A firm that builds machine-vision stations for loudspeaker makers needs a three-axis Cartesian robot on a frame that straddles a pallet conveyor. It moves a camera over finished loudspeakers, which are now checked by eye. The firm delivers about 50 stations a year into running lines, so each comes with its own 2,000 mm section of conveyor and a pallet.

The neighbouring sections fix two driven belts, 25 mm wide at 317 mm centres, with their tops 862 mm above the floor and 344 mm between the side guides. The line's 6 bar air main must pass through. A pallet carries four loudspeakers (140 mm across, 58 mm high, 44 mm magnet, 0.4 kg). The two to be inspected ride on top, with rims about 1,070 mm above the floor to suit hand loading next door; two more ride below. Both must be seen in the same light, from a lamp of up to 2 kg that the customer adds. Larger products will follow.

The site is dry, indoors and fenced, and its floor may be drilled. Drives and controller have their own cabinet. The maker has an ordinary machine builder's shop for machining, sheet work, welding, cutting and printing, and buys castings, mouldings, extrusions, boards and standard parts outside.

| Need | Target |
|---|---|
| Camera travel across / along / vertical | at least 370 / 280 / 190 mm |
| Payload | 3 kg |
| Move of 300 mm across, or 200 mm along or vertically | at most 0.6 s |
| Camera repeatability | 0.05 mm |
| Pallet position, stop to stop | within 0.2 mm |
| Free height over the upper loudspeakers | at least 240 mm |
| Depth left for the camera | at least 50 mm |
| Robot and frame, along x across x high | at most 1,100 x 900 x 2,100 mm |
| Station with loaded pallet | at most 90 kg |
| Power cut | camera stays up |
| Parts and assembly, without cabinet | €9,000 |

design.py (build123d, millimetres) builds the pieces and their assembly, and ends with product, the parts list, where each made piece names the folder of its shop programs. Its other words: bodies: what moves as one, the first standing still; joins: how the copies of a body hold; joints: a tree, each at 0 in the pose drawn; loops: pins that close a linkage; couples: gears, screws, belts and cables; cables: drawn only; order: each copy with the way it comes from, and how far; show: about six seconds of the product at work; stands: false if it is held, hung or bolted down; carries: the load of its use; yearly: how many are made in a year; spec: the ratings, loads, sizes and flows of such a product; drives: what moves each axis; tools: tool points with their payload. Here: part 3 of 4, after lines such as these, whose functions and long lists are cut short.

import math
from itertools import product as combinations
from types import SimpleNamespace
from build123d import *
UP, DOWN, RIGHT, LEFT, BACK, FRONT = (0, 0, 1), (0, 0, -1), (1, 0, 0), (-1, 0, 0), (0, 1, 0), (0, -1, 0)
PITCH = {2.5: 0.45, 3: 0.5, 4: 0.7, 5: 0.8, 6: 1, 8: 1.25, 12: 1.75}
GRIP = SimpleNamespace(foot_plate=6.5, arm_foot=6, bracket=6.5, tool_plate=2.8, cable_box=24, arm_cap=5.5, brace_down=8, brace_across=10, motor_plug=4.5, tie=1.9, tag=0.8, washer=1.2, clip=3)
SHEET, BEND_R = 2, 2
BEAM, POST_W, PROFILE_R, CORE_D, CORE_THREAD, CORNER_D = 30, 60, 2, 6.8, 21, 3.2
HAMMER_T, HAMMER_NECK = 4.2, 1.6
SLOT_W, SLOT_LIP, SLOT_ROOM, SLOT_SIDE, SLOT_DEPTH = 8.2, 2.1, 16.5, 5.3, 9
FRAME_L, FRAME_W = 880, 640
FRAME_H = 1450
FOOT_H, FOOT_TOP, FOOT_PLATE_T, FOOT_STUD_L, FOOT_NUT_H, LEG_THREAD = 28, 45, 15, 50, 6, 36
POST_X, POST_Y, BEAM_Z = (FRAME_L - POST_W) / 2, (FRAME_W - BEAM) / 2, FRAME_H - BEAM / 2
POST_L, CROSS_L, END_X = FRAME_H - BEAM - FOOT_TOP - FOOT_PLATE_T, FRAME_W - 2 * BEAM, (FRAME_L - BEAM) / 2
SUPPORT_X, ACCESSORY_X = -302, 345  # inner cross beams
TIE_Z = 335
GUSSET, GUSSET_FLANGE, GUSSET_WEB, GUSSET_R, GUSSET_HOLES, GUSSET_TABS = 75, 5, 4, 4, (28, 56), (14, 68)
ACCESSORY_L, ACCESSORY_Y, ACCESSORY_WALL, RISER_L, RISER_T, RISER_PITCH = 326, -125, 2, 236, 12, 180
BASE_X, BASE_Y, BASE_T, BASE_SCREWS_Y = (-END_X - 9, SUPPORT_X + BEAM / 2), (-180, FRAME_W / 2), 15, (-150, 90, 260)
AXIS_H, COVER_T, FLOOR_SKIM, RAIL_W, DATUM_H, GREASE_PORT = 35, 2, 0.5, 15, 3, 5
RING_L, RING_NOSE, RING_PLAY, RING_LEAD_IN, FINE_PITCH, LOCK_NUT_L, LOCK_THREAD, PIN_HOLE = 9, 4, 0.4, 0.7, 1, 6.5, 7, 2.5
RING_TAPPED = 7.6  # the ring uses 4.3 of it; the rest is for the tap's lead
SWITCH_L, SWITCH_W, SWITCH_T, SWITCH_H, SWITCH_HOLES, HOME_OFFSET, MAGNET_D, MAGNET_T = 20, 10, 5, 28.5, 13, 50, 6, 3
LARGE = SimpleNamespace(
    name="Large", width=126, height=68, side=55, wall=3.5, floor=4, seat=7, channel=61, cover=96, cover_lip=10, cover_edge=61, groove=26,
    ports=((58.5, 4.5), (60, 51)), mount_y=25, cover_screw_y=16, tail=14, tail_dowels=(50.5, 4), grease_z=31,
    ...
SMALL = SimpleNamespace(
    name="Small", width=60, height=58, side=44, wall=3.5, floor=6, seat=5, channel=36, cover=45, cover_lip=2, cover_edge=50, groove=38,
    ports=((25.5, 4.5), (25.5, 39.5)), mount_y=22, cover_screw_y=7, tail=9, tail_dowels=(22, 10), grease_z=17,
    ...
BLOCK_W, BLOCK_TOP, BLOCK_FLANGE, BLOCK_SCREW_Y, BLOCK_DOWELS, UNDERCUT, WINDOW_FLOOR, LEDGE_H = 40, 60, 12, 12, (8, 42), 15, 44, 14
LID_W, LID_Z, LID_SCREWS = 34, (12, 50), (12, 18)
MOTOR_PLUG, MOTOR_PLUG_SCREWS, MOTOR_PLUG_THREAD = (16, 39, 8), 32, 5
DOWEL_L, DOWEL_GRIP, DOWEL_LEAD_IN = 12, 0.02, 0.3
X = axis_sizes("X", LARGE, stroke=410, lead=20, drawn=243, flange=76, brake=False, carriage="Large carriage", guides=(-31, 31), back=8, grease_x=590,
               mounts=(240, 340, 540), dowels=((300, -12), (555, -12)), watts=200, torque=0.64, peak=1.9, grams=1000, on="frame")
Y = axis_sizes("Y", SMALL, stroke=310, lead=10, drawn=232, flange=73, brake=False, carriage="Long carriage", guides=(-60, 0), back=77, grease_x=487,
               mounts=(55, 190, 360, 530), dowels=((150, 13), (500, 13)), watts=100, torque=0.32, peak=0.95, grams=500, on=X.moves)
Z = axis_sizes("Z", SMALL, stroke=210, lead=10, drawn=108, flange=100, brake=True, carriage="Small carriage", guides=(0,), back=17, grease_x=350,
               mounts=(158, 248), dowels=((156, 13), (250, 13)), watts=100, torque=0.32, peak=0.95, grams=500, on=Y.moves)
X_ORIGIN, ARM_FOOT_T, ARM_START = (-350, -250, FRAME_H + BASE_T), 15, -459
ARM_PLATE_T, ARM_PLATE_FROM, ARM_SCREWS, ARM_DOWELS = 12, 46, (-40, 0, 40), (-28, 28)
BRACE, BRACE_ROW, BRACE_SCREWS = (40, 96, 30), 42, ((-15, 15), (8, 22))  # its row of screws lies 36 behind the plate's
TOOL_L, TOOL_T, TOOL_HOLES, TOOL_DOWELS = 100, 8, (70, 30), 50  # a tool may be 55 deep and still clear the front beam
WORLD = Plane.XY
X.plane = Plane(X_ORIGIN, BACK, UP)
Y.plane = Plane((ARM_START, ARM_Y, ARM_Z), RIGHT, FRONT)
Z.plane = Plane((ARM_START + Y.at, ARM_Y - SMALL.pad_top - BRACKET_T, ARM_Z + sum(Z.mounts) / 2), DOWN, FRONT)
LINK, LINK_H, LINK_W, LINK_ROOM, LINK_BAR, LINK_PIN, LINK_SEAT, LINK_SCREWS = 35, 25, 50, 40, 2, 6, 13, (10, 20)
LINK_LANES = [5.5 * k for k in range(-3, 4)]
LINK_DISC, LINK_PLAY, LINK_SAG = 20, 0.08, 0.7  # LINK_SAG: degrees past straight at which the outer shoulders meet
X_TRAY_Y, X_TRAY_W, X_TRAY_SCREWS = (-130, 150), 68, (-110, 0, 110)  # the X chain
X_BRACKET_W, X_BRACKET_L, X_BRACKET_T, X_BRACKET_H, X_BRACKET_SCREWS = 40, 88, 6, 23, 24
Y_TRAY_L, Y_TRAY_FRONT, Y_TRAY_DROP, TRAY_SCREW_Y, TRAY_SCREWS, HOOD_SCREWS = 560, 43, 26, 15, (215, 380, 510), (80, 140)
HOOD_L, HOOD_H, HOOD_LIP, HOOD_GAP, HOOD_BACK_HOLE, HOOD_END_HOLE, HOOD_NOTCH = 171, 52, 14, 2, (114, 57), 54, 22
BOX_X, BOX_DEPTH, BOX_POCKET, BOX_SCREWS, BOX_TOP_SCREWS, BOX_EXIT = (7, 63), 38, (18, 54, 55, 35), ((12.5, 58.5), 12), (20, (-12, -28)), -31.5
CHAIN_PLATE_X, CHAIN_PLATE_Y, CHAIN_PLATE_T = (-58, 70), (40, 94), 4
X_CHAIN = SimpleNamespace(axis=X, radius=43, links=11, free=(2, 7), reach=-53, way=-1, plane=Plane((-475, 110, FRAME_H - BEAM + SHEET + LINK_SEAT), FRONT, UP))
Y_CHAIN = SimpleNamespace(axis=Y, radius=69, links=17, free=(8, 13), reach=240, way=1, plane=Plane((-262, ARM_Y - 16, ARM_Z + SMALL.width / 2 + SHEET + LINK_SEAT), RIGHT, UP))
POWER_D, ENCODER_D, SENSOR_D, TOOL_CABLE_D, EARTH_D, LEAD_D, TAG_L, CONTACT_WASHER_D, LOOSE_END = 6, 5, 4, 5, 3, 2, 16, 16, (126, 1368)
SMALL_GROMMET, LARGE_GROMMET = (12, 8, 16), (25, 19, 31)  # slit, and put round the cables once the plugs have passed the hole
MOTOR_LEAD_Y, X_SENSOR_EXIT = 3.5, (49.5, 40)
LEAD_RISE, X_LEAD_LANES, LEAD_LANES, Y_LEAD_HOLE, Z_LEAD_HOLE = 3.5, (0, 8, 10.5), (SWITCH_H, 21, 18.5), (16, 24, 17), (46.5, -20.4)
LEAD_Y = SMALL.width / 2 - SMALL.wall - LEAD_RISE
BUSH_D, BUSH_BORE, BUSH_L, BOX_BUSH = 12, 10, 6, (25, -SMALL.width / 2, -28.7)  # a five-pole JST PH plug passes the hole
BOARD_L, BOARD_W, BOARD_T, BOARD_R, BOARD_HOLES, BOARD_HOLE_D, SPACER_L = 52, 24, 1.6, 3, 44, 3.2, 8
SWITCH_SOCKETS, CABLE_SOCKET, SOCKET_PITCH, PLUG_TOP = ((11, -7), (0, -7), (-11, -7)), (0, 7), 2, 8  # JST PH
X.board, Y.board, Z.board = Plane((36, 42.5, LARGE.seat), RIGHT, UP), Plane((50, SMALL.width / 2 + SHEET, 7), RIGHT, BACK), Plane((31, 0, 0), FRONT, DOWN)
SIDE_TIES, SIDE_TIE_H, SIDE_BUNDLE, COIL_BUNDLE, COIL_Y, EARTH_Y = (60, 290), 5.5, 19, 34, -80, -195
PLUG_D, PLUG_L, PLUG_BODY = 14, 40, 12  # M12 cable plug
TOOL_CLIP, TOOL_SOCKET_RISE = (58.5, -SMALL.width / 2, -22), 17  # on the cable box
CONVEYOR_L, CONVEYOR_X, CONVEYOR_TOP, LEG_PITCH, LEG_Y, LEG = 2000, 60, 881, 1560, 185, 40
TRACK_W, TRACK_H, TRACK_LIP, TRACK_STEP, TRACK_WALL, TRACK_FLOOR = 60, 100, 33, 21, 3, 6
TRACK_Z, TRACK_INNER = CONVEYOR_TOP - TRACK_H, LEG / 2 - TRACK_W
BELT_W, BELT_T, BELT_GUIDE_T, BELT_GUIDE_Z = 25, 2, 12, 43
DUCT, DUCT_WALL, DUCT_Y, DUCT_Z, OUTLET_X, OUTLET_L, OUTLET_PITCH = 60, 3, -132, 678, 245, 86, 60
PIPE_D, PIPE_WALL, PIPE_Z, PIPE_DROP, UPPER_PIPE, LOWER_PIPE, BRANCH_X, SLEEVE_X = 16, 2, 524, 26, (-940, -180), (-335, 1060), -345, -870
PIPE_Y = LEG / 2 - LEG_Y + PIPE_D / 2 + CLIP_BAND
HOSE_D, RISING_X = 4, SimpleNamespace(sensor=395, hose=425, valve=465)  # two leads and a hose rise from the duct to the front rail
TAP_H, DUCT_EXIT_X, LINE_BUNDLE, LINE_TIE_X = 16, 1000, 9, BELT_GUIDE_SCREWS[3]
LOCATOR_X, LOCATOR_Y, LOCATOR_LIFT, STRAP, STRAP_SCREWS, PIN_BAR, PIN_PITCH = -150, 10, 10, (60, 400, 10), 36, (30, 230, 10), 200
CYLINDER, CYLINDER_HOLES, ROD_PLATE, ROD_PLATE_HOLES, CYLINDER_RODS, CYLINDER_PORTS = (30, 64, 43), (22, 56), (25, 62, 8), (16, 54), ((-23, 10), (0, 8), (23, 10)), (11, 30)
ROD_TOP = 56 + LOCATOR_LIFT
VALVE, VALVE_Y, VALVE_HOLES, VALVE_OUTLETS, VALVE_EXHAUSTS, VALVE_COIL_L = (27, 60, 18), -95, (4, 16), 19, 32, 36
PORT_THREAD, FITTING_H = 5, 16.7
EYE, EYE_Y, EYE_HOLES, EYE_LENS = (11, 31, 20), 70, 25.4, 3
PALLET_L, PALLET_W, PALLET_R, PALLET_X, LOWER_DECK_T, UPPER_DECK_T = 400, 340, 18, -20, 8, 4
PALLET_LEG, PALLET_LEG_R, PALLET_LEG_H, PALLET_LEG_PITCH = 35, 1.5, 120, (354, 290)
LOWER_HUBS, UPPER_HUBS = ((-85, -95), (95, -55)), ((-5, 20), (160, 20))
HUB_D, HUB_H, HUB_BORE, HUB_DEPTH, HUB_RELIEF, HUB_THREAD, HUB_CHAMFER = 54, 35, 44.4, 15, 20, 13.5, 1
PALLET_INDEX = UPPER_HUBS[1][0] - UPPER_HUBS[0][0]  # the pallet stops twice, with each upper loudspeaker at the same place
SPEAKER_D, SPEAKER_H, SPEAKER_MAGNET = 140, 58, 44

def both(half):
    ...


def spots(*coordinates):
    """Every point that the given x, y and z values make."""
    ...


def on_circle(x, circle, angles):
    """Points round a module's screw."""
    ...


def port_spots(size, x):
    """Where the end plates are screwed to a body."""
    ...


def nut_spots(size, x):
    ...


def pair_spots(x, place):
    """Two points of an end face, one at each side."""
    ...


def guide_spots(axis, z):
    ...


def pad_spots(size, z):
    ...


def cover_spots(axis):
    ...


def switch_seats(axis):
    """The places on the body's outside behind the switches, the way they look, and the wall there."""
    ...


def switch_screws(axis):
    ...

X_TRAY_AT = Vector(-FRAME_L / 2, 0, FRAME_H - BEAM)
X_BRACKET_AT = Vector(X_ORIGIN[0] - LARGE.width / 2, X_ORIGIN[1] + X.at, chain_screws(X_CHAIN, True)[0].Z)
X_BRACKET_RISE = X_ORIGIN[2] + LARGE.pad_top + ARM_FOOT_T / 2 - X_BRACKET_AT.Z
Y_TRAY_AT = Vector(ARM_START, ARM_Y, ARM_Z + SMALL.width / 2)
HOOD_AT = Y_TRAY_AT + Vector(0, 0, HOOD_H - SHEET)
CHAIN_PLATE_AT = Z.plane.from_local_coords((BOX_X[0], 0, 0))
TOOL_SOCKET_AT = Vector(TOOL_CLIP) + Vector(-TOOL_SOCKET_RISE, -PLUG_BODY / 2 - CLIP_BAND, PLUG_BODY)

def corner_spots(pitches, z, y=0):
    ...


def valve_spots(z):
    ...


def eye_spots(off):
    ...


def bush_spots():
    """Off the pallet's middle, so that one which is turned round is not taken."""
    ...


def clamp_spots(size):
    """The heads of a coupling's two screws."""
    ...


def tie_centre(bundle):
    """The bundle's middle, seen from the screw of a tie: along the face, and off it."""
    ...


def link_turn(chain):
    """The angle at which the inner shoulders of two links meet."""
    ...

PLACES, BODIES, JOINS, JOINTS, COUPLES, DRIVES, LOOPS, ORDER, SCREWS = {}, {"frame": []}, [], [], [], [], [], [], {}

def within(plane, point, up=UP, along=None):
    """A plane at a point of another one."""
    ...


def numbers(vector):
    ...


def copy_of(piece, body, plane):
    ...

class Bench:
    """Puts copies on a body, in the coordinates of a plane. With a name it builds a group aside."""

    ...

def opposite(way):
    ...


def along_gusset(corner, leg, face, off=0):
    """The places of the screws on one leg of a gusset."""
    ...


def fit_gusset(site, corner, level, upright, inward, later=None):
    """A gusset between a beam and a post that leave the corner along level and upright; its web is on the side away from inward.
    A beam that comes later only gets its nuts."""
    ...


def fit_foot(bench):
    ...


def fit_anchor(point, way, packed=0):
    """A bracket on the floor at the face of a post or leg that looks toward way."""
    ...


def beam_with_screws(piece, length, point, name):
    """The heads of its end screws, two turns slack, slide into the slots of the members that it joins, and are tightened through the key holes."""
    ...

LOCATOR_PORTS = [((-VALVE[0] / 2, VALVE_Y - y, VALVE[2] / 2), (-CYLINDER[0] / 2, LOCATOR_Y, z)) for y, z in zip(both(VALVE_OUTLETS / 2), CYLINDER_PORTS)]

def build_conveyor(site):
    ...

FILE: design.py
def build_locator(site):
    unit = site.on("frame", (LOCATOR_X, 0, TRACK_Z))
    unit.put("Locator strap", way=BACK, travel=STRAP[1] + 30)
    unit.screws("Cap", 5, 16, corner_spots((STRAP_SCREWS, 2 * LEG_Y), -STRAP[2]), DOWN)
    cylinder, piston = unit.unit([("Locator cylinder", "frame"), ("Locator rod", "locator")], (0, LOCATOR_Y, 0), UP, 120)
    unit.screws("Cap", 5, 16, corner_spots(CYLINDER_HOLES, -STRAP[2], LOCATOR_Y), DOWN)
    unit.put("Locator valve", [(0, VALVE_Y, 0)], travel=120)
    unit.screws("Cap", 3, 25, valve_spots(VALVE[2]), UP)
    unit.put("Hose fitting", [(VALVE[0] / 2, VALVE_Y, VALVE[2] / 2)], RIGHT, 30, RIGHT)
    unit.put("Exhaust throttle", spots(VALVE[0] / 2, [VALVE_Y + y for y in both(VALVE_EXHAUSTS / 2)], VALVE[2] / 2), RIGHT, 30, RIGHT)
    unit.put("Hose fitting", [port for pair in LOCATOR_PORTS for port in pair], LEFT, 30, LEFT, UP)
    unit.put("Pallet sensor", [(STRAP[0] / 2, EYE_Y, -STRAP[2] / 2)], RIGHT)
    unit.screws("Cap", 3, 20, eye_spots(EYE[0]), RIGHT)
    lift = unit.on("locator", (0, LOCATOR_Y, ROD_TOP))
    [bar] = lift.put("Pin bar")
    lift.screws("Sunk", 5, 16, corner_spots(ROD_PLATE_HOLES, PIN_BAR[2]), UP)
    for piece, y in zip(("Round pin", "Diamond pin"), both(PIN_PITCH / 2)):
        JOINS.append([*lift.put(piece, [(0, y, PIN_BAR[2])]), bar, "press"])
    JOINTS.append({"name": "locator", "type": "slide", "on": "frame", "moves": "locator", "at": numbers(lift.plane.origin), "axis": list(UP), "range": [-LOCATOR_LIFT, 0]})
    DRIVES.append({"joint": "locator", "by": [cylinder, piston], "rated": 90, "peak": 120, "speed": 100})  # bore 16 at 6 bar


def build_frame(site):
    for side, way in (("front", FRONT), ("back", BACK)):
        portal = Bench("frame", name=f"{side} portal")
        portal.put("Long beam", [(0, way[1] * POST_Y, BEAM_Z)])
        for end, out in (("left", LEFT), ("right", RIGHT)):
            post = Bench("frame", within(WORLD, (out[0] * POST_X, way[1] * POST_Y, 0)), f"{end} {side} post")
            post.put("Post", [(0, 0, FOOT_TOP + FOOT_PLATE_T)])
            post.put("Foot plate", [(0, 0, FOOT_TOP)], DOWN, 20)
            post.screws("Cap", 8, 20, spots(both(BEAM / 2), 0, FOOT_TOP + FOOT_PLATE_T - GRIP.foot_plate), DOWN)
            fit_foot(post)
            post.screws("Button", 8, 20, spots(both(BEAM / 2), 0, FRAME_H - BEAM + SLOT_LIP), UP)
            portal.mount(post, out, 80)
        site.mount(portal, way, 100)
    for k, x in enumerate((SUPPORT_X, ACCESSORY_X, -END_X, END_X), 1):
        site.mount(beam_with_screws("Cross beam", CROSS_L, (x, 0, BEAM_Z), f"cross beam {k}"), RIGHT if x > 0 else LEFT, 170)
    for end, out in (("left", LEFT), ("right", RIGHT)):
        tie, corners = Bench("frame", name=f"{end} lower beam"), [((out[0] * END_X, way[1] * CROSS_L / 2, TIE_Z + BEAM / 2), way) for way in (FRONT, BACK)]
        tie.put("Cross beam", [(out[0] * END_X, 0, TIE_Z)])
        for corner, way in corners:
            fit_gusset(site, (*corner[:2], FRAME_H - BEAM), opposite(way), DOWN, opposite(out))
            fit_gusset(site, (out[0] * (FRAME_L / 2 - POST_W), way[1] * POST_Y, FRAME_H - BEAM), opposite(out), DOWN, opposite(way))
            fit_gusset(site, corner, opposite(way), UP, opposite(out), later=tie)
        site.mount(tie, DOWN, 10, (60 * out[0], 0, 0))  # raised onto the tabs of its two gussets
        site.screws("Cap", 6, 12, [point for corner, way in corners for point in along_gusset(corner, opposite(way), UP, GUSSET_FLANGE)], UP)
    for out, y in combinations((LEFT, RIGHT), both(POST_Y)):
        fit_anchor((out[0] * (FRAME_L / 2 - POST_W), y, 0), opposite(out))
    caps = site.put("Beam cap", spots(-FRAME_L / 2, both(POST_Y), BEAM_Z), LEFT, 20, LEFT)
    JOINS.extend([cap, f"Long beam-{k}", "press"] for k, cap in enumerate(caps, 1))

    rail = site.on("frame", (ACCESSORY_X, ACCESSORY_Y, FRAME_H))
    rail.hammer_nuts(spots(0, both(RISER_PITCH / 2), 0), UP, BACK)
    rail.put("Riser")
    [tube] = rail.put("Accessory rail", [(0, 0, RISER_T + BEAM / 2)])
    rail.screws("Cap", 6, 20, spots(0, both(RISER_PITCH / 2), RISER_T + ACCESSORY_WALL), UP)
    for way in (FRONT, BACK):
        JOINS.append([*rail.put("Tube plug", [(0, way[1] * ACCESSORY_L / 2, RISER_T + BEAM / 2)], way, 20, way), tube, "press"])

    site.hammer_nuts(spots((-END_X, SUPPORT_X), BASE_SCREWS_Y, FRAME_H), UP, BACK)
    base = Bench("frame", X.plane)
    [plate] = base.put("Base plate")
    site.screws("Cap", 6, 12, spots((-END_X, SUPPORT_X), BASE_SCREWS_Y, FRAME_H + GUSSET_FLANGE), UP)
    base.dowels(LARGE.dowel, [(*at, LARGE.floor - DOWEL_L) for at in X.dowels], UP, plate)


def build_module(axis):
    """One linear module, built aside without its cover, with its joints and its drive."""
    # Every screw in the modules and on what they carry is set with medium threadlocker; these are not listed as joins
    size, kind = axis.size, axis.size.name
    module = Bench(axis.on, axis.plane, f"{axis.name} module")
    drive, slide, rotor = module.on(axis.on, (axis.flange, 0, 0)), module.on(axis.moves, (axis.at, 0, 0)), module.on(axis.rotor, (0, 0, AXIS_H))
    from_tail, from_motor = axis.end - axis.at + 50, axis.shoulder + 20
    [body] = module.put(f"{axis.name} body")

    seats, way, wall = switch_seats(axis)
    module.put("Hall switch", [Vector(seat) - Vector(way) * wall for seat in seats], opposite(way), 15, opposite(way))
    module.screws("Sunk", 3, 8, switch_screws(axis), way)
    clips_x = list(range(axis.switches[1] + 45, axis.switches[2] - 40, 80))
    clips = spots(clips_x, X_LEAD_LANES[2], wall) if axis is X else spots(clips_x, wall - size.width / 2, SWITCH_H)
    JOINS.extend([clip, body, "glue"] for clip in module.put("Lead clip", clips, opposite(way), 15, opposite(way)))

    module.put(f"{axis.name} rail", spots(axis.rail_x, size.rails, size.seat))
    module.screws("Cap", size.rail_m, size.rail_screw, spots([axis.rail_x + x for x in axis.rail_holes], size.rails, size.seat + size.rail_h - size.rail_sink), UP)
    for x in axis.guides:
        slide.put(f"{axis.name} guide block", spots(x, size.rails, size.seat), RIGHT, from_tail - x)

    [housing] = drive.put(f"{kind} drive block", travel=70)
    if size is LARGE:
        drive.dowels(size.dowel, spots(BLOCK_DOWELS, 0, DOWEL_L), DOWN, housing)
    drive.screws("Sunk", 4, 12, spots(size.block_screws, both(BLOCK_SCREW_Y), 0), DOWN)
    bumpers = drive.put(size.bumper.name, pair_spots(size.block - size.bumper.sunk, size.drive_bumpers), RIGHT, 20, RIGHT)
    JOINS.extend([bumper, housing, "press"] for bumper in bumpers)

    saddle = Bench(axis.moves, slide.plane, f"{axis.name} carriage")
    [carriage] = saddle.put(axis.carriage)
    magnets = spots(size.magnets, 0, size.belly) if size is LARGE else spots(size.magnets, 0.5 - BLOCK_W / 2, SWITCH_H)
    JOINS.extend([magnet, carriage, "glue"] for magnet in saddle.put("Magnet", magnets, way, 20, opposite(way)))
    module.mount(saddle, UP, 70)
    slide.screws("Cap", size.rail_m, size.guide_screw, guide_spots(axis, size.seat + size.guide[2] + size.guide_grip), UP)

    screw = copy_of(f"{axis.name} ball screw", axis.rotor, within(rotor.plane, (axis.shoulder, 0, 0), RIGHT))
    nut = copy_of(f"{axis.name} ball nut", axis.moves, within(slide.plane, (size.nut_face, 0, AXIS_H), RIGHT))
    module.step([screw, nut], RIGHT, axis.end)
    slide.screws("Cap", size.nut_m, size.nut_screw, nut_spots(size, size.nut_face + size.nut_grip), RIGHT)

    seat = axis.shoulder - 2 * size.bearing[2]
    for x in (seat + size.bearing[2], seat):
        rotor.unit([(f"{kind} thrust inner ring", axis.rotor), (f"{kind} thrust outer ring", axis.on)], (x, 0, 0), LEFT, from_motor, RIGHT)
    JOINS.append([*rotor.put(f"{kind} lock nut", [(seat, 0, 0)], LEFT, from_motor, LEFT), screw, "glue"])
    JOINS.append([*module.put(f"{kind} bearing ring", [(seat - RING_L, 0, AXIS_H)], LEFT, from_motor, RIGHT), housing, "glue"])
    hubs = rotor.on(axis.rotor, (axis.flange + size.shaft[1], 0, 0))
    [coupling] = hubs.put(f"{kind} coupling", way=LEFT, travel=from_motor)
    servo = [("motor", axis.on), ("motor rotor", axis.rotor), *[("brake", axis.on)] * axis.brake, ("encoder", axis.on)]
    motor, shaft, *_ = rotor.unit([(f"{axis.name} {part}", on) for part, on in servo], (axis.flange, 0, 0), LEFT, from_motor, RIGHT)
    drive.screws("Cap", size.motor_m, size.motor_screw, on_circle(-size.motor_flange, size.motor_circle, size.motor_angles), LEFT)
    hubs.screws("Cap", size.clamp_m, 8 if size is SMALL else 10, clamp_spots(size), UP)
    JOINS.extend([[coupling, shaft, "clamp"], [coupling, screw, "clamp"]])
    socket = MOTOR_PLUG[2] - axis.motor_l
    drive.put("Motor plug", [(socket, 0, AXIS_H)], LEFT, axis.flange, RIGHT)
    drive.screws("Cap", 2.5, 8, on_circle(socket - GRIP.motor_plug, MOTOR_PLUG_SCREWS, (90, 270)), LEFT)

    module.dowels(SMALL.dowel, pair_spots(axis.end - DOWEL_L / 2, size.tail_dowels), RIGHT, body)
    tail = Bench(axis.on, within(axis.plane, (axis.end, 0, 0)), f"{axis.name} tail")
    [end_block] = tail.put(f"{kind} tail block")
    JOINS.extend([bumper, end_block, "press"] for bumper in tail.put(size.bumper.name, pair_spots(size.bumper.sunk, size.tail_bumpers), LEFT, 20, LEFT))
    module.mount(tail, RIGHT, 40)
    inner, _ = rotor.unit([(f"{kind} tail inner ring", axis.rotor), (f"{kind} tail outer ring", axis.on)], (axis.shoulder + axis.thread, 0, 0), RIGHT, 30, RIGHT)
    JOINS.append([inner, screw, "press"])
    rotor.put(f"{kind} circlip", [(axis.shoulder + axis.thread + size.tail_bearing[2], 0, 0)], RIGHT, 20, RIGHT)
    end = module.on(axis.on, (axis.end + size.tail, 0, 0))
    end.screws("Cap", 3, 20 if size is LARGE else 16, port_spots(size, 0), RIGHT)
    lid, head, length, grip = ("Arm cap", "Cap", 10, GRIP.arm_cap) if axis is Y else ("Bearing lid", "Button", 6, SHEET)
    end.put(lid, way=RIGHT, travel=20, up=RIGHT)
    end.screws(head, 3, length, spots(grip, both(LID_SCREWS[0]), LID_SCREWS[1]), RIGHT)

    module.put(f"{kind} end plate", way=LEFT, travel=20, up=RIGHT)
    module.screws("Button", 3, 8, port_spots(size, 0), LEFT)
    module.put("Large grommet", [(0, 0, AXIS_H)], LEFT, 20, LEFT)
    if size is LARGE:
        module.put("Small grommet", [(0, *X_SENSOR_EXIT)], LEFT, 20, LEFT)

    along, thrust = numbers(axis.plane.x_dir), 2 * math.pi * 0.9 * 1000 / axis.lead  # newtons for each newton metre
    JOINTS.append({"name": axis.joint, "type": "slide", "on": axis.on, "moves": axis.moves, "at": numbers(slide.plane.from_local_coords((0, 0, AXIS_H))), "axis": along, "range": [-axis.drawn, axis.stroke - axis.drawn]})
    JOINTS.append({"name": f"{axis.joint} screw", "type": "hinge", "on": axis.on, "moves": axis.rotor, "at": numbers(rotor.plane.from_local_coords((seat + size.bearing[2], 0, 0))), "axis": along})
    COUPLES.append({"follows": f"{axis.joint} screw", "drive": axis.joint, "ratio": -360 / axis.lead, "between": [screw, nut], "unit": True})
    DRIVES.append({"joint": axis.joint, "by": [motor, shaft], "rated": int(axis.torque * thrust), "peak": int(axis.peak * thrust), "speed": 3000 / 60 * axis.lead, "brake": axis.brake})
    return module


def fit_cover(axis, bench):
    bench.put(f"{axis.name} cover", travel=30)
    bench.screws("Button", 3, 8, cover_spots(axis), UP)


def board_plane(axis):
    """The top of an axis's sensor board."""
    seat = within(axis.plane, axis.board.origin, tuple(axis.board.z_dir), tuple(axis.board.x_dir))
    return within(seat, (0, 0, SPACER_L + BOARD_T))


def fit_board(axis):
    site, card = Bench(axis.on, board_plane(axis)), Bench(axis.on, board_plane(axis), f"{axis.name} board")
    [board] = card.put("Sensor board", [(0, 0, -BOARD_T)])
    for kind, point in (*(("Switch", point) for point in SWITCH_SOCKETS), ("Sensor", CABLE_SOCKET)):
        socket, _ = card.unit([(f"{kind} socket", axis.on), (f"{kind} plug", axis.on)], (*point, 0), UP, 15)
        JOINS.append([socket, board, "solder"])
    site.put("Spacer", spots(both(BOARD_HOLES / 2), 0, -BOARD_T - SPACER_L))
    site.mount(card, UP, 60)
    site.screws("Cap", 3, 16, spots(both(BOARD_HOLES / 2), 0, 0), UP)


def pads_of(axis):
    """A bench on the pads of an axis's carriage, with their two dowels in."""
    pads = Bench(axis.moves, within(axis.plane, (axis.at, 0, axis.size.pad_top)))
    pads.dowels(axis.size.dowel, spots(0, both(axis.size.pad_y), -DOWEL_L / 2), UP, f"{axis.carriage}-1")
    return pads

def build_robot():
    base = Bench("frame", X.plane)
    base.mount(build_module(X), UP, 40)
    base.screws("Cap", 5, 16, spots(X.mounts, both(LARGE.mount_y), LARGE.floor), UP)
    fit_board(X)
    fit_cover(X, base)

    pads, plate_x = pads_of(X), ARM_PLATE_T / 2
    bracket = Bench(X.moves, pads.plane, "arm bracket")
    [foot] = bracket.put("Arm foot")
    bracket.dowels(LARGE.dowel, spots(plate_x, ARM_DOWELS, ARM_FOOT_T - DOWEL_L / 2), UP, foot)
    [plate] = Bench(X.moves, Y.plane, steps=bracket.steps).put("Arm plate", way=BACK)
    bracket.screws("Cap", 6, 16, spots(plate_x, ARM_SCREWS, ARM_FOOT_T - GRIP.arm_foot), DOWN)
    bracket.put("Arm brace", [(0, 0, ARM_FOOT_T)])
    bracket.screws("Cap", 6, 20, spots(ARM_PLATE_T + GRIP.brace_across, BRACE_SCREWS[0], [ARM_FOOT_T + z for z in BRACE_SCREWS[1]]), RIGHT)
    bracket.screws("Cap", 6, 20, spots(BRACE_ROW, ARM_SCREWS, ARM_FOOT_T + GRIP.brace_down), UP)
    pads.mount(bracket, UP, 40)
    pads.screws("Cap", 6, 16, pad_spots(LARGE, GRIP.arm_foot), UP)

    arm, module = Bench(X.moves, Y.plane), build_module(Y)
    fit_cover(Y, module)
    arm.dowels(SMALL.dowel, [(*at, -DOWEL_L / 2) for at in Y.dowels], UP, plate)
    arm.mount(module, UP, 80)
    arm.screws("Cap", 5, 16, spots(Y.mounts, both(SMALL.mount_y), -GRIP.bracket), DOWN)
    pads = pads_of(Y)
    [hanger] = pads.put("Z bracket")
    pads.screws("Cap", 5, 16, pad_spots(SMALL, GRIP.bracket), UP)

    upright, module = Bench(Y.moves, Z.plane), build_module(Z)
    fit_cover(Z, module)
    upright.dowels(SMALL.dowel, [(*at, -DOWEL_L / 2) for at in Z.dowels], UP, hanger)
    upright.mount(module, UP, 40)
    upright.screws("Cap", 5, 16, spots(Z.mounts, both(SMALL.mount_y), -GRIP.bracket), DOWN)
    pads = pads_of(Z)
    pads.put("Tool plate")
    pads.screws("Cap", 5, 12, pad_spots(SMALL, GRIP.tool_plate), UP)
    JOINS.append([*upright.put("Cable bush", [(*Z_LEAD_HOLE, 0)], DOWN, 20, DOWN), "Z body-1", "press"])
    fit_board(Z)
    [box] = upright.put("Cable box", way=DOWN)
    JOINS.append([*upright.put("Cable bush", [BOX_BUSH], FRONT, 20, FRONT), box, "press"])
    upright.screws("Cap", 4, 30, spots(BOX_SCREWS[0], both(BOX_SCREWS[1]), -GRIP.cable_box), DOWN)
    feed, (x, y, z) = Bench(Y.moves, Z.plane, "tool socket"), TOOL_CLIP
    [socket] = feed.put("Tool socket", [TOOL_SOCKET_AT], up=RIGHT)
    JOINS.append([*feed.put("Socket clip", [TOOL_CLIP], LEFT, 40, FRONT, UP), socket, "clamp"])
    upright.mount(feed, FRONT, 30)
    upright.screws("Button", 4, 10, [(x, y - GRIP.clip, z)], FRONT)


def halve(too_far, low, high):
    """The value between low and high at which too_far turns true."""
    for _ in range(30):
        middle = (low + high) / 2
        low, high = (low, middle) if too_far(middle) else (middle, high)
    return low


def chain_pivots(chain, travel=0):
    """(x, z, heading) of each pivot: one pitch apart on a lower run, a half circle and an upper run."""
    r = chain.radius

    def walk(bend):
        def track(s):
            angle = min(max((s - bend) / r, 0), math.pi)
            return min(s, bend) + r * math.sin(angle) - max(s - bend - math.pi * r, 0), r - r * math.cos(angle)

        run = [0]
        for _ in range(chain.links):
            last = track(run[-1])
            run.append(halve(lambda s: math.dist(track(s), last) > LINK, run[-1] + LINK - 1, run[-1] + LINK + 3))
        return [track(s) for s in run]

    points = walk(halve(lambda bend: walk(bend)[-1][0] > chain.reach + chain.way * travel, 0, chain.links * LINK - math.pi * r))
    angles = [abs(math.degrees(math.atan2(b[1] - a[1], b[0] - a[0]))) for a, b in zip(points, points[1:])]
    return [(*point, angle) for point, angle in zip(points, [*angles, 180])]


def chain_turns(chain, travel=0):
    headings = [0, *(angle for _, _, angle in chain_pivots(chain, travel))]
    return [b - a for a, b in zip(headings, headings[1:])]


def build_chain(chain):
    """Each link is a body on a hinge; the moving end closes the loop."""
    axis, turns = chain.axis, chain_turns(chain)
    planes = [within(chain.plane, (x, 0, z), *(Vector(way).rotate(Axis.Y, -angle) for way in (UP, RIGHT))) for x, z, angle in [(-LINK, 0, 0), *chain_pivots(chain)]]
    bodies = [axis.on, *(f"{axis.name} link {k}" for k in range(chain.links)), axis.moves]
    pieces = [f"{axis.name} chain {part}" for part in ("fixed end", *["link"] * chain.links, "moving end")]
    ORDER.extend({"put": [copy_of(*link)], "in_place": "threaded"} for link in zip(pieces, bodies, planes))  # it comes snapped together and is laid on its tray
    pin = numbers(-chain.plane.y_dir)
    for k in range(chain.links):
        JOINTS.append({"name": f"{axis.joint} chain {k}", "type": "hinge", "on": bodies[k], "moves": bodies[k + 1], "at": numbers(planes[k + 1].origin), "axis": pin, "range": [round(end - turns[k], 2) for end in (-LINK_SAG, link_turn(chain))], "limp": True})
    LOOPS.append({"between": bodies[-2:], "at": numbers(planes[-1].origin), "axis": pin})
    for body, plane, x, length in ((axis.on, planes[0], LINK_SCREWS[0], 10 if axis is X else 8), (axis.moves, planes[-1], LINK - LINK_SCREWS[0], 6)):
        end = Bench(body, plane)
        end.screws("Sunk", 3, length, spots(x, both(LINK_SCREWS[1] / 2), LINK_BAR - LINK_H / 2), UP)
        if body == "frame":
            end.put("Locking nut", spots(x, both(LINK_SCREWS[1] / 2), -LINK_SEAT - SHEET), DOWN, 10, DOWN)
    chain.laid = list(zip(bodies, planes))


def build_cable_ways(site):
    arm, head = Bench(X.moves), Bench(Y.moves)
    site.hammer_nuts(spots(-FRAME_L / 2, X_TRAY_SCREWS, BEAM_Z), LEFT, BACK)
    site.put("X tray", [X_TRAY_AT], LEFT)
    site.screws("Button", 6, 10, spots(-FRAME_L / 2 - SHEET, X_TRAY_SCREWS, BEAM_Z), LEFT)
    side = Bench("frame", X.plane)
    side.put("Side tie", spots(SIDE_TIES, LARGE.width / 2, SIDE_TIE_H), BACK, 30, BACK, UP)
    side.screws("Button", 4, 8, spots(SIDE_TIES, LARGE.width / 2 + GRIP.tie, SIDE_TIE_H), BACK)
    site.hammer_nuts(spots(-END_X, (COIL_Y, EARTH_Y), FRAME_H - BEAM), DOWN, BACK, 5)
    site.put("Coil tie", [(-END_X, COIL_Y, FRAME_H - BEAM)], DOWN, 30, DOWN, LEFT)
    site.put("Contact washer", [(-END_X, EARTH_Y, FRAME_H - BEAM)], DOWN, 30, DOWN)
    site.put("Earth tag", [(-END_X, EARTH_Y, FRAME_H - BEAM - GRIP.washer)], DOWN, 30, DOWN, BACK)
    site.screws("Button", 5, 8, [(-END_X, COIL_Y, FRAME_H - BEAM - GRIP.tie), (-END_X, EARTH_Y, FRAME_H - BEAM - GRIP.washer - GRIP.tag)], DOWN)

    arm.put("X chain bracket", [X_BRACKET_AT], LEFT)
    arm.on(X.moves, X_BRACKET_AT).screws("Cap", 4, 12, spots(-X_BRACKET_T, both(X_BRACKET_SCREWS / 2), X_BRACKET_RISE), LEFT)
    arm.put("Y tray", [Y_TRAY_AT])
    back = Bench(X.moves, Y.plane)
    back.screws("Button", 4, 8, spots(TRAY_SCREWS, TRAY_SCREW_Y, -ARM_PLATE_T - SHEET), DOWN)
    back.put("Small grommet", [(Y_LEAD_HOLE[0], SMALL.width / 2 + SHEET, Y_LEAD_HOLE[1])], BACK, 20, BACK)
    fit_board(Y)
    head.put("Chain plate", [CHAIN_PLATE_AT])
    Bench(Y.moves, Z.plane).screws("Button", 4, 10, spots(BOX_X[0] - CHAIN_PLATE_T, both(BOX_TOP_SCREWS[0]), BOX_TOP_SCREWS[1]), LEFT)
    build_chain(X_CHAIN)
    build_chain(Y_CHAIN)
    arm.put("Hood", [HOOD_AT], travel=120)
    back.screws("Button", 4, 10, spots(HOOD_SCREWS, TRAY_SCREW_Y, -ARM_PLATE_T - 2 * SHEET), DOWN)
    back.put("Large grommet", [(*HOOD_BACK_HOLE, -ARM_PLATE_T - 2 * SHEET)], DOWN, 20, DOWN)
    back.put("Large grommet", [(0, HOOD_END_HOLE, AXIS_H)], LEFT, 20, LEFT)


def build_pallet(site):
    pallet = Bench("pallet", within(WORLD, (PALLET_X, 0, CONVEYOR_TOP - TRACK_STEP + BELT_T)), "pallet")
    legs, upper = [both(pitch / 2) for pitch in PALLET_LEG_PITCH], LOWER_DECK_T + PALLET_LEG_H
    top = Bench("pallet", pallet.plane, "upper deck")
    for bench, piece, z, thick, places in ((pallet, "Lower deck", 0, LOWER_DECK_T, LOWER_HUBS), (top, "Upper deck", upper, UPPER_DECK_T, UPPER_HUBS)):
        bench.put(piece, [(0, 0, z)])
        hubs = bench.put("Hub", [(*at, z + thick) for at in places])
        bench.screws("Sunk", 4, 16, [(*at, z) for at in places], DOWN)
        for hub, at in zip(hubs, places):
            basket, _ = bench.unit([("Speaker basket", "pallet"), ("Speaker cone", "pallet")], (*at, z + thick + HUB_H - HUB_DEPTH), UP, 20)
            JOINS.append([basket, hub, "rests"])
    JOINS.extend([bush, "Lower deck-1", "press"] for bush in pallet.put("Locating bush", bush_spots(), DOWN, 20))
    pallet.put("Pallet leg", spots(*legs, LOWER_DECK_T), travel=100)
    pallet.put("Wood screw", spots(*legs, 0), DOWN, 50, DOWN)
    pallet.mount(top, UP, 40)
    pallet.put("Wood screw", spots(*legs, upper + UPPER_DECK_T), UP, 50)
    site.mount(pallet, UP, 60)
    # It lies on the belts by its weight, and they carry it on while the pins are down
    JOINTS.append({"name": "pallet", "type": "slide", "on": "frame", "moves": "pallet", "at": numbers(pallet.plane.origin), "axis": list(RIGHT), "range": [-PALLET_INDEX, 0],
                   "after": {"locator": -LOCATOR_LIFT}, "lifts_off": True})


SITE = Bench("frame")
build_conveyor(SITE)
build_locator(SITE)
build_frame(SITE)
build_robot()
build_cable_ways(SITE)
build_pallet(SITE)


# ---------------------------------------------------------------- cables
def route(body, d, corners, plane=WORLD):
    """Points and directions along straight runs between the corners, which are rounded to 3.4 cable diameters or more."""
    corners = [plane.from_local_coords(corner) for corner in corners]
    ways = [(b - a).normalized() for a, b in zip(corners, corners[1:])]
    points = [(corners[0], ways[0])]
    for corner, before, after in zip(corners[1:], ways, ways[1:]):
        run = max(3.4 * d * math.tan(math.radians(before.get_angle(after)) / 2), d)
        points += [(corner - before * run, before), (corner + after * run, after)]
    points.append((corners[-1], ways[-1]))
    return [[body, numbers(point), numbers(way)] for point, way in points]


def through_chain(chain, lane):
    """From the moving end to the fixed one, through the middle of every link."""
    # Each cable is tied to the combs of both end pieces; these ties are not drawn
    return [[body, numbers(plane.from_local_coords((LINK / 2, lane, 0))), numbers(-plane.x_dir)] for body, plane in reversed(chain.laid)]


def in_bundle(k, count, radius):
    return radius * math.cos(2 * math.pi * k / count), radius * math.sin(2 * math.pi * k / count)


def round_tool_cable(k):
    """Six cables lie round the seventh."""
    return in_bundle(k, 6, 6) if k < 6 else (0, 0)


def over_plug(axis, socket, rise=0):
    """A point over a plug of an axis's board, in the module's coordinates."""
    return tuple(axis.plane.to_local_coords(board_plane(axis).from_local_coords((*socket, PLUG_TOP + rise))))


def switch_lead(axis, k):
    """From a switch along the body's wall or floor, past the drive block, to its plug."""
    x, socket = axis.switches[k] - SWITCH_L / 2, SWITCH_SOCKETS[k]
    if axis is X:
        z, lane, step = LARGE.floor + LEAD_RISE, X_LEAD_LANES[k], 2.5 * k
        past = [(100, lane, z), (83 + step, 22.5 + step, z), (33, 22.5 + step, z + 2), (17, 33 + step, z + 2), (1, 33 + step, z + 2), (-15, 33 + step, 33 + step)]
        corners = [(x, 0, z), *([(x - 8, 0, z), (x - 26, lane, z)] if k else []), *((axis.flange + far, *rest) for far, *rest in past)]
    else:
        y, lane, before = -LEAD_Y, LEAD_LANES[k], axis.switches[k - 1] + SWITCH_L / 2
        corners = [(x, y, SWITCH_H), *([(before + 24, y, SWITCH_H), (before + 6, y, lane)] if k else [])]
        (u, v), turn = in_bundle(k, 3, 1.25), over_plug(axis, socket, 8 + 2.5 * k)
        if axis is Y:  # across under the motor
            across, under = Y_LEAD_HOLE[0] + 2.2 * (k - 1), SMALL.floor + 6
            corners += [(across + 30, y, lane), (across + 12, y, min(lane, 23.5)), (across, -17, 19), (across, -11, under), (across, 11, under), (across, 20, Y_LEAD_HOLE[1] - 1), (across, turn[1], Y_LEAD_HOLE[1] - 1)]
        else:
            corners += spots(Z_LEAD_HOLE[0] - u, y + v, (lane, turn[2]))
    return route(axis.on, LEAD_D, [*corners, over_plug(axis, socket, 8 + 2.5 * k), over_plug(axis, socket)], axis.plane)


def z_cable(k, d):
    """From the Z motor, the board or the tool's socket, through the Y chain, to the hood's back grommet."""
    lane, end = (7, 15, -7, 0)[k], Y_CHAIN.laid[-1][1]
    mouth = end.from_local_coords((LINK, lane, 0))
    if k < 2:
        start = Z.plane.from_local_coords((Z.flange - Z.motor_l, both(MOTOR_LEAD_Y)[k], AXIS_H))
        top, turn = Z.plane.origin.Z + 26 + 3 * k, mouth + Vector(-62 + 4 * k, -8, 0)
        first = route(Z.on, d, [start, (start.X, start.Y, top), (turn.X, turn.Y, top + 8), turn, mouth])
    elif k == 3:
        start, turn = Z.plane.from_local_coords(TOOL_SOCKET_AT), mouth + Vector(-27, 0, 0)
        first = route(Z.on, d, [start, (start.X, start.Y, turn.Z), (turn.X, start.Y, turn.Z), turn, mouth])
    else:
        start, bend = (Z.plane.from_local_coords(over_plug(Z, CABLE_SOCKET, rise)) for rise in (0, -BOX_EXIT - SPACER_L - BOARD_T - PLUG_TOP))
        first = route(Z.on, d, [start, bend, (mouth.X - 18, bend.Y, bend.Z), mouth + Vector(-18, 0, 0), mouth])
    mouth, out = Y_CHAIN.plane.from_local_coords((-LINK, lane, 0)), hood_exit(3 + k)
    return first + through_chain(Y_CHAIN, lane) + route(Y.on, d, [mouth, mouth + Vector(-8, 0, 0), (out.X, mouth.Y - 4, out.Z), out])[:-1]


def hood_exit(k):
    """Where the k-th of seven cables passes the hood's back grommet."""
    u, v = round_tool_cable((3, 4, 2, 0, 5, 1, 6)[k])
    return Y.plane.from_local_coords((HOOD_BACK_HOLE[0] + u, HOOD_BACK_HOLE[1] + v, -ARM_PLATE_T - SHEET))


def y_cable(k, d):
    """From the Y motor round the arm's end, or from the board, to the hood's back grommet."""
    out = tuple(Y.plane.to_local_coords(hood_exit(k)))
    if k == 2:
        start = over_plug(Y, CABLE_SOCKET)
        return route(Y.on, d, [start, (start[0], out[1] + 3, start[2]), (out[0], out[1], start[2] + 3), out], Y.plane)[:-1]
    y, back_in, bulge = both(MOTOR_LEAD_Y)[k], HOOD_END_HOLE + (3, -3.5)[k], (-47, -39)[k]
    return route(Y.on, d, [(Y.flange - Y.motor_l, y, AXIS_H), (bulge, y, AXIS_H), (bulge, back_in, AXIS_H), (out[0], out[1], AXIS_H), out], Y.plane)[:-1]


def down_to_frame(k, d):
    """From the hood through the X chain, then forward along the X module to its front tie."""
    lane, out = LINK_LANES[k], hood_exit(k)
    mouth = X_CHAIN.laid[-1][1].from_local_coords((LINK, lane, 0))
    behind = out.Y + 28 + 6 * k
    fixed = X_CHAIN.plane.from_local_coords((-LINK, lane, 0))
    (u, v), (rise, off) = round_tool_cable(k), tie_centre(SIDE_BUNDLE)
    tie = X.plane.from_local_coords((SIDE_TIES[0], LARGE.width / 2 + off + u, SIDE_TIE_H + rise + v))
    turn = fixed.Y + 70 - 7 * k
    corners = [fixed, (fixed.X, turn, fixed.Z), (fixed.X + 6, turn, tie.Z), (tie.X, fixed.Y - 45, tie.Z), tie + Vector(0, -14, 0)]
    return route(Y.on, d, [out, (out.X, behind, out.Z), (mouth.X, behind, mouth.Z), mouth]) + through_chain(X_CHAIN, lane), corners


def x_cable(k):
    """Corners from the X motor or board out through the end plate."""
    if k == 2:
        start = over_plug(X, CABLE_SOCKET)
        corners = [start, (start[0], *X_SENSOR_EXIT), (-18, *X_SENSOR_EXIT)]
    else:
        y = both(MOTOR_LEAD_Y)[k]
        corners = [(X.flange - X.motor_l, y, AXIS_H), (-18, y, AXIS_H), (-50 + 7 * k, 30, 2)]
    return [X.plane.from_local_coords(corner) for corner in corners]


# Each cable's turn in the coil: front, back, bottom, and how far it hangs to the side; then where it arches down in front of the module
COIL_TURNS = ((-238, 34, 1176, 0), (-228, 24, 1168, 7), (-180, -26, 1085, 14), (-232, 14, 1186, 21), (-203, -30, 1210, 27), (-215, 28, 1148, -6), (-218, 2, 1192, 14), (-172, -48, 1242, 7), (-140, -42, 1200, 20), (-226, 20, 1160, -17), (-215, 28, 1178, -10))
ARCHES = ((-470, -296, 1463), (-461, -287, 1462), (-449, -296, 1497), (-463, -290, 1502), (-456, -268, 1504), (-448, -262, 1502), (-449, -250, 1496), (-458, -255, 1488), (-466, -275, 1490), (-456, -282, 1496))
COIL_TIE = Vector(-END_X - tie_centre(COIL_BUNDLE)[0], COIL_Y, FRAME_H - BEAM - tie_centre(COIL_BUNDLE)[1])


def in_coil_tie(k):
    """Where the k-th of eleven cables passes the coil's tie, before and after its turn."""
    lanes = [in_bundle(n - 3.5, 14, 13.5) for n in range(14)] + [in_bundle(n - 1, 6, 6.2) for n in range(6)] + spots(both(EARTH_D / 2), 0)
    return [COIL_TIE + Vector(lanes[n][0], 0, lanes[n][1]) for n in ((6, 7), (5, 8), (4, 9), (2, 17), (1, 18), (16, 11), (15, 19), (0, 13), (14, 12), (3, 10), (20, 21))[k]]


def arch(k):
    """Corners down over the frame's corner, and back toward the coil's tie."""
    (x, y, z), tie = ARCHES[k], in_coil_tie(k)[0]
    return [(x, y, z), (x - 4, y, tie.Z + 12), tie + Vector(0, -70, 0)]


def coil(k, d, corners, plug):
    """Through the tie, round the coil, and on to the plug."""
    centre, (first, second) = COIL_TIE, in_coil_tie(k)
    points = route("frame", d, [*corners, first])
    front, back, bottom, aside = COIL_TURNS[k]

    def turn(angle):
        a, fall = math.radians(angle), (1 - math.cos(math.radians(angle))) / 2
        top = first + (second - first) * (angle / 360)
        return Vector(top.X + (centre.X + aside - top.X) * fall, COIL_Y + (back - front) / 2 * math.sin(a) + ((back + front) / 2 - COIL_Y) * (1 - (1 - fall) ** 3), top.Z + (bottom - top.Z) * fall)

    def tail(angle):
        a, fall = math.radians(angle), (1 - math.cos(math.radians(angle))) / 2
        return Vector(second.X + (centre.X - 18 - 16 * (k % 3) - second.X) * (1 - (1 - fall) ** 3), COIL_Y + (138 - 17 * (k // 3) + 8 * (k % 3)) * math.sin(a), second.Z + (1165 + 17 * (k // 3) - second.Z) * fall)

    def along(path, last):
        return [["frame", numbers(path(angle)), numbers((path(angle + 0.1) - path(angle - 0.1)).normalized())] for angle in range(30, last + 1, 30)]

    points += along(turn, 360)
    if plug == "Latching plug":  # this end trails along under the beam
        hanging, under = Vector(second.X, *LOOSE_END), FRAME_H - BEAM - d
        points += route("frame", d, [second, second + Vector(0, 15, 0), *spots(second.X, (COIL_Y + 70, hanging.Y - 50), under), hanging + Vector(0, -8, 20), hanging])[1:]
    else:
        points += along(tail, 120)
    return with_plug(points, plug)


def with_plug(points, plug):
    SITE.step([copy_of(plug, "frame", Plane(tuple(points[-1][1]), z_dir=tuple(points[-1][2])))], tuple(points[-1][2]), 10)  # it comes on its cable
    return points


def locator_lines():
    """Hose and leads run from the locator along the front rail and down into the duct. The hose goes on to the air main, the leads to the duct's end."""
    at, (drop, off) = Vector(LOCATOR_X, 0, TRACK_Z), tie_centre(LINE_BUNDLE)
    tie = Vector(CONVEYOR_X - LINE_TIE_X, off - LEG_Y - TRACK_INNER, TRACK_Z + BELT_GUIDE_Z - drop)
    valve, eye = at + Vector(VALVE[0] / 2, VALVE_Y, VALVE[2] / 2), at + Vector((STRAP[0] + EYE[0]) / 2, EYE_Y - EYE[1] / 2, -STRAP[2] - 2)

    def to_duct(k, x):
        v, u = in_bundle(k, 3, 2.4)
        return [*spots((tie.X - 160, tie.X + 40), tie.Y + u, tie.Z + v), (x, DUCT_Y, tie.Z + 5 * (1, -1, 0)[k])]

    main = PIPE_Z - PIPE_DROP + TAP_H + FITTING_H
    supply = [valve + Vector(FITTING_H - 10, 0, 0), valve + Vector(50, 0, 0), *to_duct(2, RISING_X.hose), (RISING_X.hose, DUCT_Y, main + 80), *spots(RISING_X.hose, PIPE_Y, (main + 30, main - 10))]
    lines = [(HOSE_D, "#1c3f8c plastic", route("frame", HOSE_D, supply))]
    for bulge, (outlet, port) in zip((-48, -56), LOCATOR_PORTS):
        ends = [Vector(end) + Vector(10 - FITTING_H, 0, 0) for end in (outlet, port)]
        lines.append((HOSE_D, "#1c3f8c plastic", route("frame", HOSE_D, [ends[0], (bulge, *outlet[1:]), (bulge, *port[1:]), ends[1]], Plane(at))))
    solenoid = valve + Vector(0, (VALVE[1] + VALVE_COIL_L) / 2, 0)
    for k, side, x, finish, start in ((0, -1, RISING_X.valve, "#a01c24 plastic", [solenoid, solenoid + Vector(50, 0, 0)]), (1, 1, RISING_X.sensor, "#b8a850 plastic", [eye, eye + Vector(0, -40, 0)])):
        y, out = DUCT_Y + 2.2 * side, DUCT_Z - DUCT
        corners = [*start, *to_duct(k, x), (x, DUCT_Y, DUCT_Z), (x + 30, DUCT_Y + 10 * side, DUCT_Z), (DUCT_EXIT_X, y, DUCT_Z), (DUCT_EXIT_X, y, out), (DUCT_EXIT_X, y + 15 * side, out - 40)]
        lines.append((SENSOR_D, finish, with_plug(route("frame", SENSOR_D, corners), "Signal plug")))
    return lines


def lay_cables():
    cables = [(LEAD_D, "grey plastic", switch_lead(axis, k)) for axis in (X, Y, Z) for k in range(3)]
    for k, (d, plug) in enumerate(((POWER_D, "Power plug"), (ENCODER_D, "Encoder plug"), (SENSOR_D, "Signal plug"))):
        cables.append((d, "black rubber", coil(k, d, x_cable(k) + arch(k), "Latching plug" if d == SENSOR_D else plug)))
        for n, start in ((k, y_cable(k, d)), (3 + k, z_cable(k, d))):
            moving, corners = down_to_frame(n, d)
            cables.append((d, "black rubber", start + moving + coil(3 + n, d, corners + arch(3 + n), plug)))
    moving, corners = down_to_frame(6, TOOL_CABLE_D)
    cables.append((TOOL_CABLE_D, "black rubber", z_cable(3, TOOL_CABLE_D) + moving + coil(9, TOOL_CABLE_D, corners + arch(9), "Tool plug")))
    from_tag = [*spots(-END_X, (EARTH_Y + TAG_L, EARTH_Y + 2 * TAG_L), FRAME_H - BEAM - GRIP.washer - 2), in_coil_tie(10)[0] + Vector(0, -25, 0)]
    cables += [(EARTH_D, "#2f5a2a plastic", coil(10, EARTH_D, from_tag, "Earth ferrule")), *locator_lines()]
    return [{"d": d, "finish": finish, "through": through} for d, finish, through in cables]


CABLES = lay_cables()


# ---------------------------------------------------------------- the work cycle
def work_cycle():
    """Inspection: the tool plate, which takes a camera, comes down to 325 mm over a loudspeaker and circles over its rim. The pins drop, the belts
    bring the second loudspeaker, the pins rise, and it circles again. The chains roll along."""
    tool = Z.plane.from_local_coords((Z.at, 0, SMALL.pad_top + TOOL_T))
    x, y, r = UPPER_HUBS[0][1] - tool.Y, PALLET_X + UPPER_HUBS[0][0] - tool.X, SPEAKER_D / 2 - 10
    near, far = [5 - axis.drawn for axis in (X, Y, Z)], [axis.stroke - 5 - axis.drawn for axis in (X, Y, Z)]
    rim = [((x + r * math.sin(math.radians(a)), y - r * math.cos(math.radians(a)), far[2]), 0.06) for a in range(20, 361, 20)]
    drawn, show, here = [chain_turns(chain) for chain in (X_CHAIN, Y_CHAIN)], [], [0, 0, 0]

    def visit(*stations):
        for there, seconds in stations:
            count = math.ceil(math.dist(here, there) / (0.6 * LINK))
            for n in range(1, count + 1):
                move = {axis.joint: round(a + (b - a) * n / count, 2) for axis, a, b in zip((X, Y, Z), here, there)}
                for chain, rest in zip((X_CHAIN, Y_CHAIN), drawn):
                    turns = chain_turns(chain, move[chain.axis.joint])
                    move |= {f"{chain.axis.joint} chain {k}": round(turns[k] - rest[k], 2) for k in range(chain.links) if k not in chain.free}
                show.append({"move": move, "seconds": round(seconds / count, 3), "steady": True})
            here[:] = there

    visit(((0, 0, near[2]), 0.4), (near, 0.7), ((x, y - r, near[2]), 0.6), ((x, y - r, far[2]), 0.6), *rim)
    show += [{"move": {"locator": -LOCATOR_LIFT}, "seconds": 0.2}, {"move": {"pallet": -PALLET_INDEX}, "seconds": 0.9}, {"move": {"locator": 0}, "seconds": 0.2}]
    visit(*rim, ((*far[:2], 0), 0.6), ((0, 0, 0), 0.5))
    return show


# ---------------------------------------------------------------- list of pieces
EXTRUDED, MACHINED, FOLDED, TURNED = "aluminium 6063-T6", "aluminium 6061-T6", "aluminium 5052-H32", "free-cutting steel 11SMnPb30"
ANODISED, DARK_GREY, AIR_BLUE = "anodised aluminium", "#5c5e62 paint", "#14508c paint"


def made(material, finish, *names, **more):
    return {name: {"folder": name.lower().replace(" ", "_"), "material": material, "finish": finish, **more} for name in names}


def bought(name, material, finish, grams, *threads, **more):
    return {"bought": name, "material": material, "finish": finish, "grams": round(grams, 2), **({"threads": list(threads)} if threads else {}), **more}


def thread(male, d, pitch, start, end):
    return {"male": male, "d": d, "pitch": pitch, "from": list(start), "to": list(end)}


def m5_threads(points, way, deep):
    return [thread(False, 5, PITCH[5], point, Vector(point) - Vector(way) * deep) for point in points]


def size_pieces(size):
    """What the modules of one size share."""
    kind, large, journal = size.name, size is LARGE, size.bearing[0]
    ring_x = size.block - size.block_wall - 2 * size.bearing[2] - RING_L
    thrust = "angular contact ball bearing {} {} x {} x {}, of a preloaded pair".format("7001" if large else "708", *size.bearing)
    tail = {"bought": "BEARING 6000" if large else "BEARING 688"}
    clamps = [thread(False, size.clamp_m, PITCH[size.clamp_m], (x, y, -0.5), (x, y, -size.coupling[0] / 3)) for x, y, _ in clamp_spots(size)]
    return {
        **made(MACHINED, ANODISED, f"{kind} tail block"),
        **made(MACHINED, ANODISED, f"{kind} drive block", threads=[thread(False, size.ring[0], FINE_PITCH, (ring_x, 0, AXIS_H), (ring_x + RING_TAPPED, 0, AXIS_H))]),
        **made(TURNED, "blackened steel", f"{kind} bearing ring", threads=[thread(True, size.ring[0], FINE_PITCH, (0, 0, 0), (0, 0, RING_L - RING_NOSE))]),
        **made(FOLDED, "#77797c paint" if large else ANODISED, f"{kind} end plate"),
        size.bumper.name: bought(f"urethane push-in bumper {size.bumper.d} x {size.bumper.long}, 90 Shore A", "rubber", "#d9a520 rubber", size.bumper.grams),
        f"{kind} thrust inner ring": bought(thrust, "bearing steel", "ground steel", 7 if large else 4),
        f"{kind} thrust outer ring": bought(thrust, "bearing steel", "ground steel", 15 if large else 8),
        f"{kind} tail inner ring": tail,
        f"{kind} tail outer ring": tail,
        f"{kind} lock nut": bought(f"bearing lock nut M{journal}x1", "steel", "blackened steel", 6 if large else 4, thread(False, journal, FINE_PITCH, (0, 0, 0), (0, 0, LOCK_NUT_L))),
        f"{kind} circlip": bought("shaft circlip DIN 471 " + ("10 x 1, groove 9.6 x 1.1" if large else "8 x 0.8, groove 7.6 x 0.9"), "spring steel", "blackened spring steel", 0.43 if large else 0.24, flexible=True),
        f"{kind} coupling": bought("clamping disc coupling {} x {}, bores {} and {}".format(*size.coupling, size.shaft[0], size.drive_end), "aluminium", "aluminium", 48 if large else 16, *clamps)}


def axis_pieces(axis):
    size, name, large = axis.size, axis.name, axis.size is LARGE
    guide = f"profile rail and carriage 15, standard, {axis.rail_l} long, 11.4 kN" if large else f"profile rail and carriage miniature 15, long, {axis.rail_l} long, 6.37 kN"
    screw = f"ball screw and nut {size.screw} x {axis.lead}, thread {axis.thread - size.collar[1]:.0f} long, ends machined" + (", flange DIN 69051-5" if large else "")
    motor = f"AC servo motor {axis.watts} W 200 V, {axis.torque} N m, 3000 rpm, flange {size.motor}, with 17-bit encoder" + (" and 24 V holding brake" if axis.brake else "")
    seat, top, socket = -2 * size.bearing[2], size.guide[2], MOTOR_PLUG[2] - axis.motor_l
    return {
        **made(EXTRUDED, ANODISED, f"{name} body"),
        **made(MACHINED, ANODISED, axis.carriage),
        **made(EXTRUDED, "#6c6e74 paint" if axis is Y else ANODISED, f"{name} cover"),
        f"{name} rail": bought(guide, "bearing steel", "ground steel", axis.rail_l * (1.45 if large else 1.06)),
        f"{name} guide block": bought(guide, "bearing steel", "ground steel", 180 if large else 92, *(thread(False, size.rail_m, PITCH[size.rail_m], (x, y, top), (x, y, top - size.guide_thread)) for x, y in spots(*[both(size.guide_holes / 2)] * 2))),
        f"{name} ball screw": bought(screw, "bearing steel", "bright steel", (axis.thread + 20) * (1.25 if large else 0.8), thread(True, size.screw, axis.lead, (0, 0, size.collar[1]), (0, 0, axis.thread)), thread(True, size.bearing[0], FINE_PITCH, (0, 0, seat - LOCK_THREAD), (0, 0, seat + 1))),
        f"{name} ball nut": bought(screw, "bearing steel", "grey steel", 220 if large else 115, thread(False, size.screw, axis.lead, (0, 0, size.nut_flange[2] - size.nut[1]), (0, 0, size.nut_flange[2]))),
        f"{name} motor": bought(motor, "aluminium", "black paint", 0.7 * axis.grams),
        f"{name} encoder": bought(motor, "PBT-GF30", "#8c1c1c plastic", 0.1 * axis.grams, *(thread(False, 2.5, PITCH[2.5], (0, y, socket), (0, y, socket + MOTOR_PLUG_THREAD)) for y in both(MOTOR_PLUG_SCREWS / 2))),
        **({f"{name} brake": bought(motor, "steel", "blackened steel", 300)} if axis.brake else {}),
        f"{name} motor rotor": bought(motor, "steel", "bright steel", 0.2 * axis.grams)}


FOOT, SPEAKER, LOCATOR = "levelling foot M12 x 50, base 50, 450 kg", "loudspeaker 140", f"guided air cylinder, bore 16, stroke {LOCATOR_LIFT}, ports M5"
PIECES = {
    **made(EXTRUDED, ANODISED, "Post", "Long beam", "Cross beam", "Anchor bracket", "Anchor packer", "Accessory rail", "Riser", "Conveyor rail", "Conveyor tie", "Duct", "Locator strap", "Pin bar"),
    **made(EXTRUDED, ANODISED, "Conveyor leg", threads=[thread(False, 12, PITCH[12], (0, 0, 0), (0, 0, LEG_THREAD))]),
    **made(MACHINED, ANODISED, "Base plate", "Arm foot", "Arm plate", "Arm brace", "Z bracket", "Tool plate", "Cable box", "X chain bracket"),
    **made(FOLDED, ANODISED, "X tray", "Y tray", "Chain plate", "Bearing lid", "Lower deck"),
    **made(MACHINED, ANODISED, "Foot plate", threads=[thread(False, 12, PITCH[12], (0, 0, 0), (0, 0, FOOT_PLATE_T))]),
    **made(FOLDED, DARK_GREY, "Hood"),
    **made(FOLDED, "white paint", "Upper deck", "Outlet plate"),
    **made("PA12", "#a4a4a4 plastic", "Arm cap"),
    **made("HDPE", "white plastic", "Belt guide"),
    **made("beech", "beech", "Pallet leg"),
    **made(TURNED, "nickel", "Hub"),
    **made("FR4", "green plastic", "Sensor board"),
    **size_pieces(LARGE), **size_pieces(SMALL), **axis_pieces(X), **axis_pieces(Y), **axis_pieces(Z), **SCREWS,
    **{f"Hammer nut M{m}": bought(f"sprung hammer nut for profile 30, slot 8, M{m}, steel", "mild steel", "zinc steel", grams, thread(False, m, PITCH[m], (0, 0, HAMMER_NECK), (0, 0, -HAMMER_T))) for m, grams in ((5, 3.6), (6, 3.2))},
    **{f"Dowel {d}": {"bought": f"ISO2338 {d}x{DOWEL_L}"} for d in (SMALL.dowel, LARGE.dowel)},
    **{f"{kind} grommet": bought("slit rubber grommet for a {0} mm hole, {0} x {1}, 2 mm panel".format(*sizes), "rubber", "black rubber", grams, flexible=True) for kind, sizes, grams in (("Small", SMALL_GROMMET, 0.9), ("Large", LARGE_GROMMET, 3))},
    **{f"{kind} {part}": bought(f"JST PH connector, {poles} poles, 100 V 2 A", "PA6", "white plastic", 0.3) for kind, poles in (("Switch", 3), ("Sensor", 5)) for part in ("socket", "plug")},
    **{f"{chain.axis.name} chain {part}": bought(f"cable drag chain 21 x 40, pitch {LINK}, radius {chain.radius}", "PA6-GF30", "black plastic", 15) for chain in (X_CHAIN, Y_CHAIN) for part in ("link", "fixed end", "moving end")},
    **{f"{kind} tie": bought("mounting-head cable tie, 4.8 wide, for an M4 or M5 screw", "pa66", "natural white nylon", 1.5) for kind in ("Side", "Coil", "Line")},
    "Locking nut": {"bought": "ISO10511 M3"},
    "Foot nut": {"bought": "ISO4035 M12"},
    "Wood screw": {"bought": "WOOD 4x40"},
    "Magnet": {"bought": f"MAGNET {MAGNET_D}x{MAGNET_T}"},
    "Foot stud": bought(FOOT, "zinc steel", "zinc steel", 71.7, thread(True, 12, PITCH[12], (0, 0, 0), (0, 0, FOOT_STUD_L))),
    "Foot base": bought(FOOT, "pa6", "black plastic", 12.3),
    "Gusset": bought(f"die-cast corner bracket {GUSSET} x {GUSSET} x {BEAM} for profile 30, with tabs for slot 8", "aluminium", "aluminium", 85),
    "Beam cap": bought("profile end cap 30 x 30", "PA6", "black plastic", 3),
    "Tube plug": bought("square tube end cap 30 x 30 x 2", "HDPE", "#55575a plastic", 5),
    "Duct plug": bought("square tube end cap 60 x 60 x 3", "HDPE", "#55575a plastic", 16),
    "Lead clip": bought("self-adhesive wire clip 2", "PA6", "white plastic", 0.2),
    "Cable bush": bought(f"slit ribbed nylon cable bush {BUSH_D} x {BUSH_BORE} x {BUSH_L}", "PA6", "black plastic", 0.3),
    "Spacer": bought("aluminium round spacer M3 x 8, plain, outside 6", "aluminium", "aluminium", 0.44),
    "Hall switch": bought("Hall proximity sensor 24 V PNP, 20 x 10 x 5, two brass M3 inserts, three-wire lead", "PBT-GF30", "black plastic", 4, *(thread(False, 3, PITCH[3], (x, 0, 0), (x, 0, SWITCH_T)) for x in both(SWITCH_HOLES / 2))),
    "Motor plug": bought("keyed two-cable plug for power, earth, brake and feedback, 250 V 6 A", "PBT-GF30", "black plastic", 8),
    "Power plug": bought("M12 cable plug, M-coded, 5 poles and earth, 630 V 8 A", "TPU", "black plastic", 16),
    "Encoder plug": bought("M12 cable plug, A-coded, 8 poles, shielded", "TPU", "black plastic", 16),
    "Signal plug": bought("M12 cable plug, B-coded, 5 poles", "TPU", "black plastic", 14),
    "Tool plug": bought("M12 cable plug, X-coded, 8 poles, shielded", "TPU", "black plastic", 16),
    "Tool socket": bought("M12 cable socket, X-coded, 8 poles, shielded", "TPU", "black plastic", 16),
    "Socket clip": bought(f"one-screw nylon clip {PLUG_BODY}", "pa6", "black plastic", 1.1),
    "Latching plug": bought("latching cable plug, 6 poles, pitch 4.2", "PA6", "white plastic", 3),
    "Contact washer": bought(f"serrated contact washer M5, {CONTACT_WASHER_D} x {GRIP.washer}, hardened", "steel", "zinc steel", 1.7),
    "Earth tag": bought("earth ring terminal M5", "copper", "tin", 1),
    "Earth ferrule": bought("wire end ferrule 2.5 mm2", "copper", "tin", 0.3),
    **{f"{kind} air pipe": bought(f"steel air pipe {PIPE_D} x {PIPE_WALL}, {end - start} long", "mild steel", AIR_BLUE, 0.69 * (end - start)) for kind, (start, end) in (("Upper", UPPER_PIPE), ("Lower", LOWER_PIPE))},
    "Air branch": bought(f"weld-on drop saddle {PIPE_D}", "mild steel", AIR_BLUE, 260),
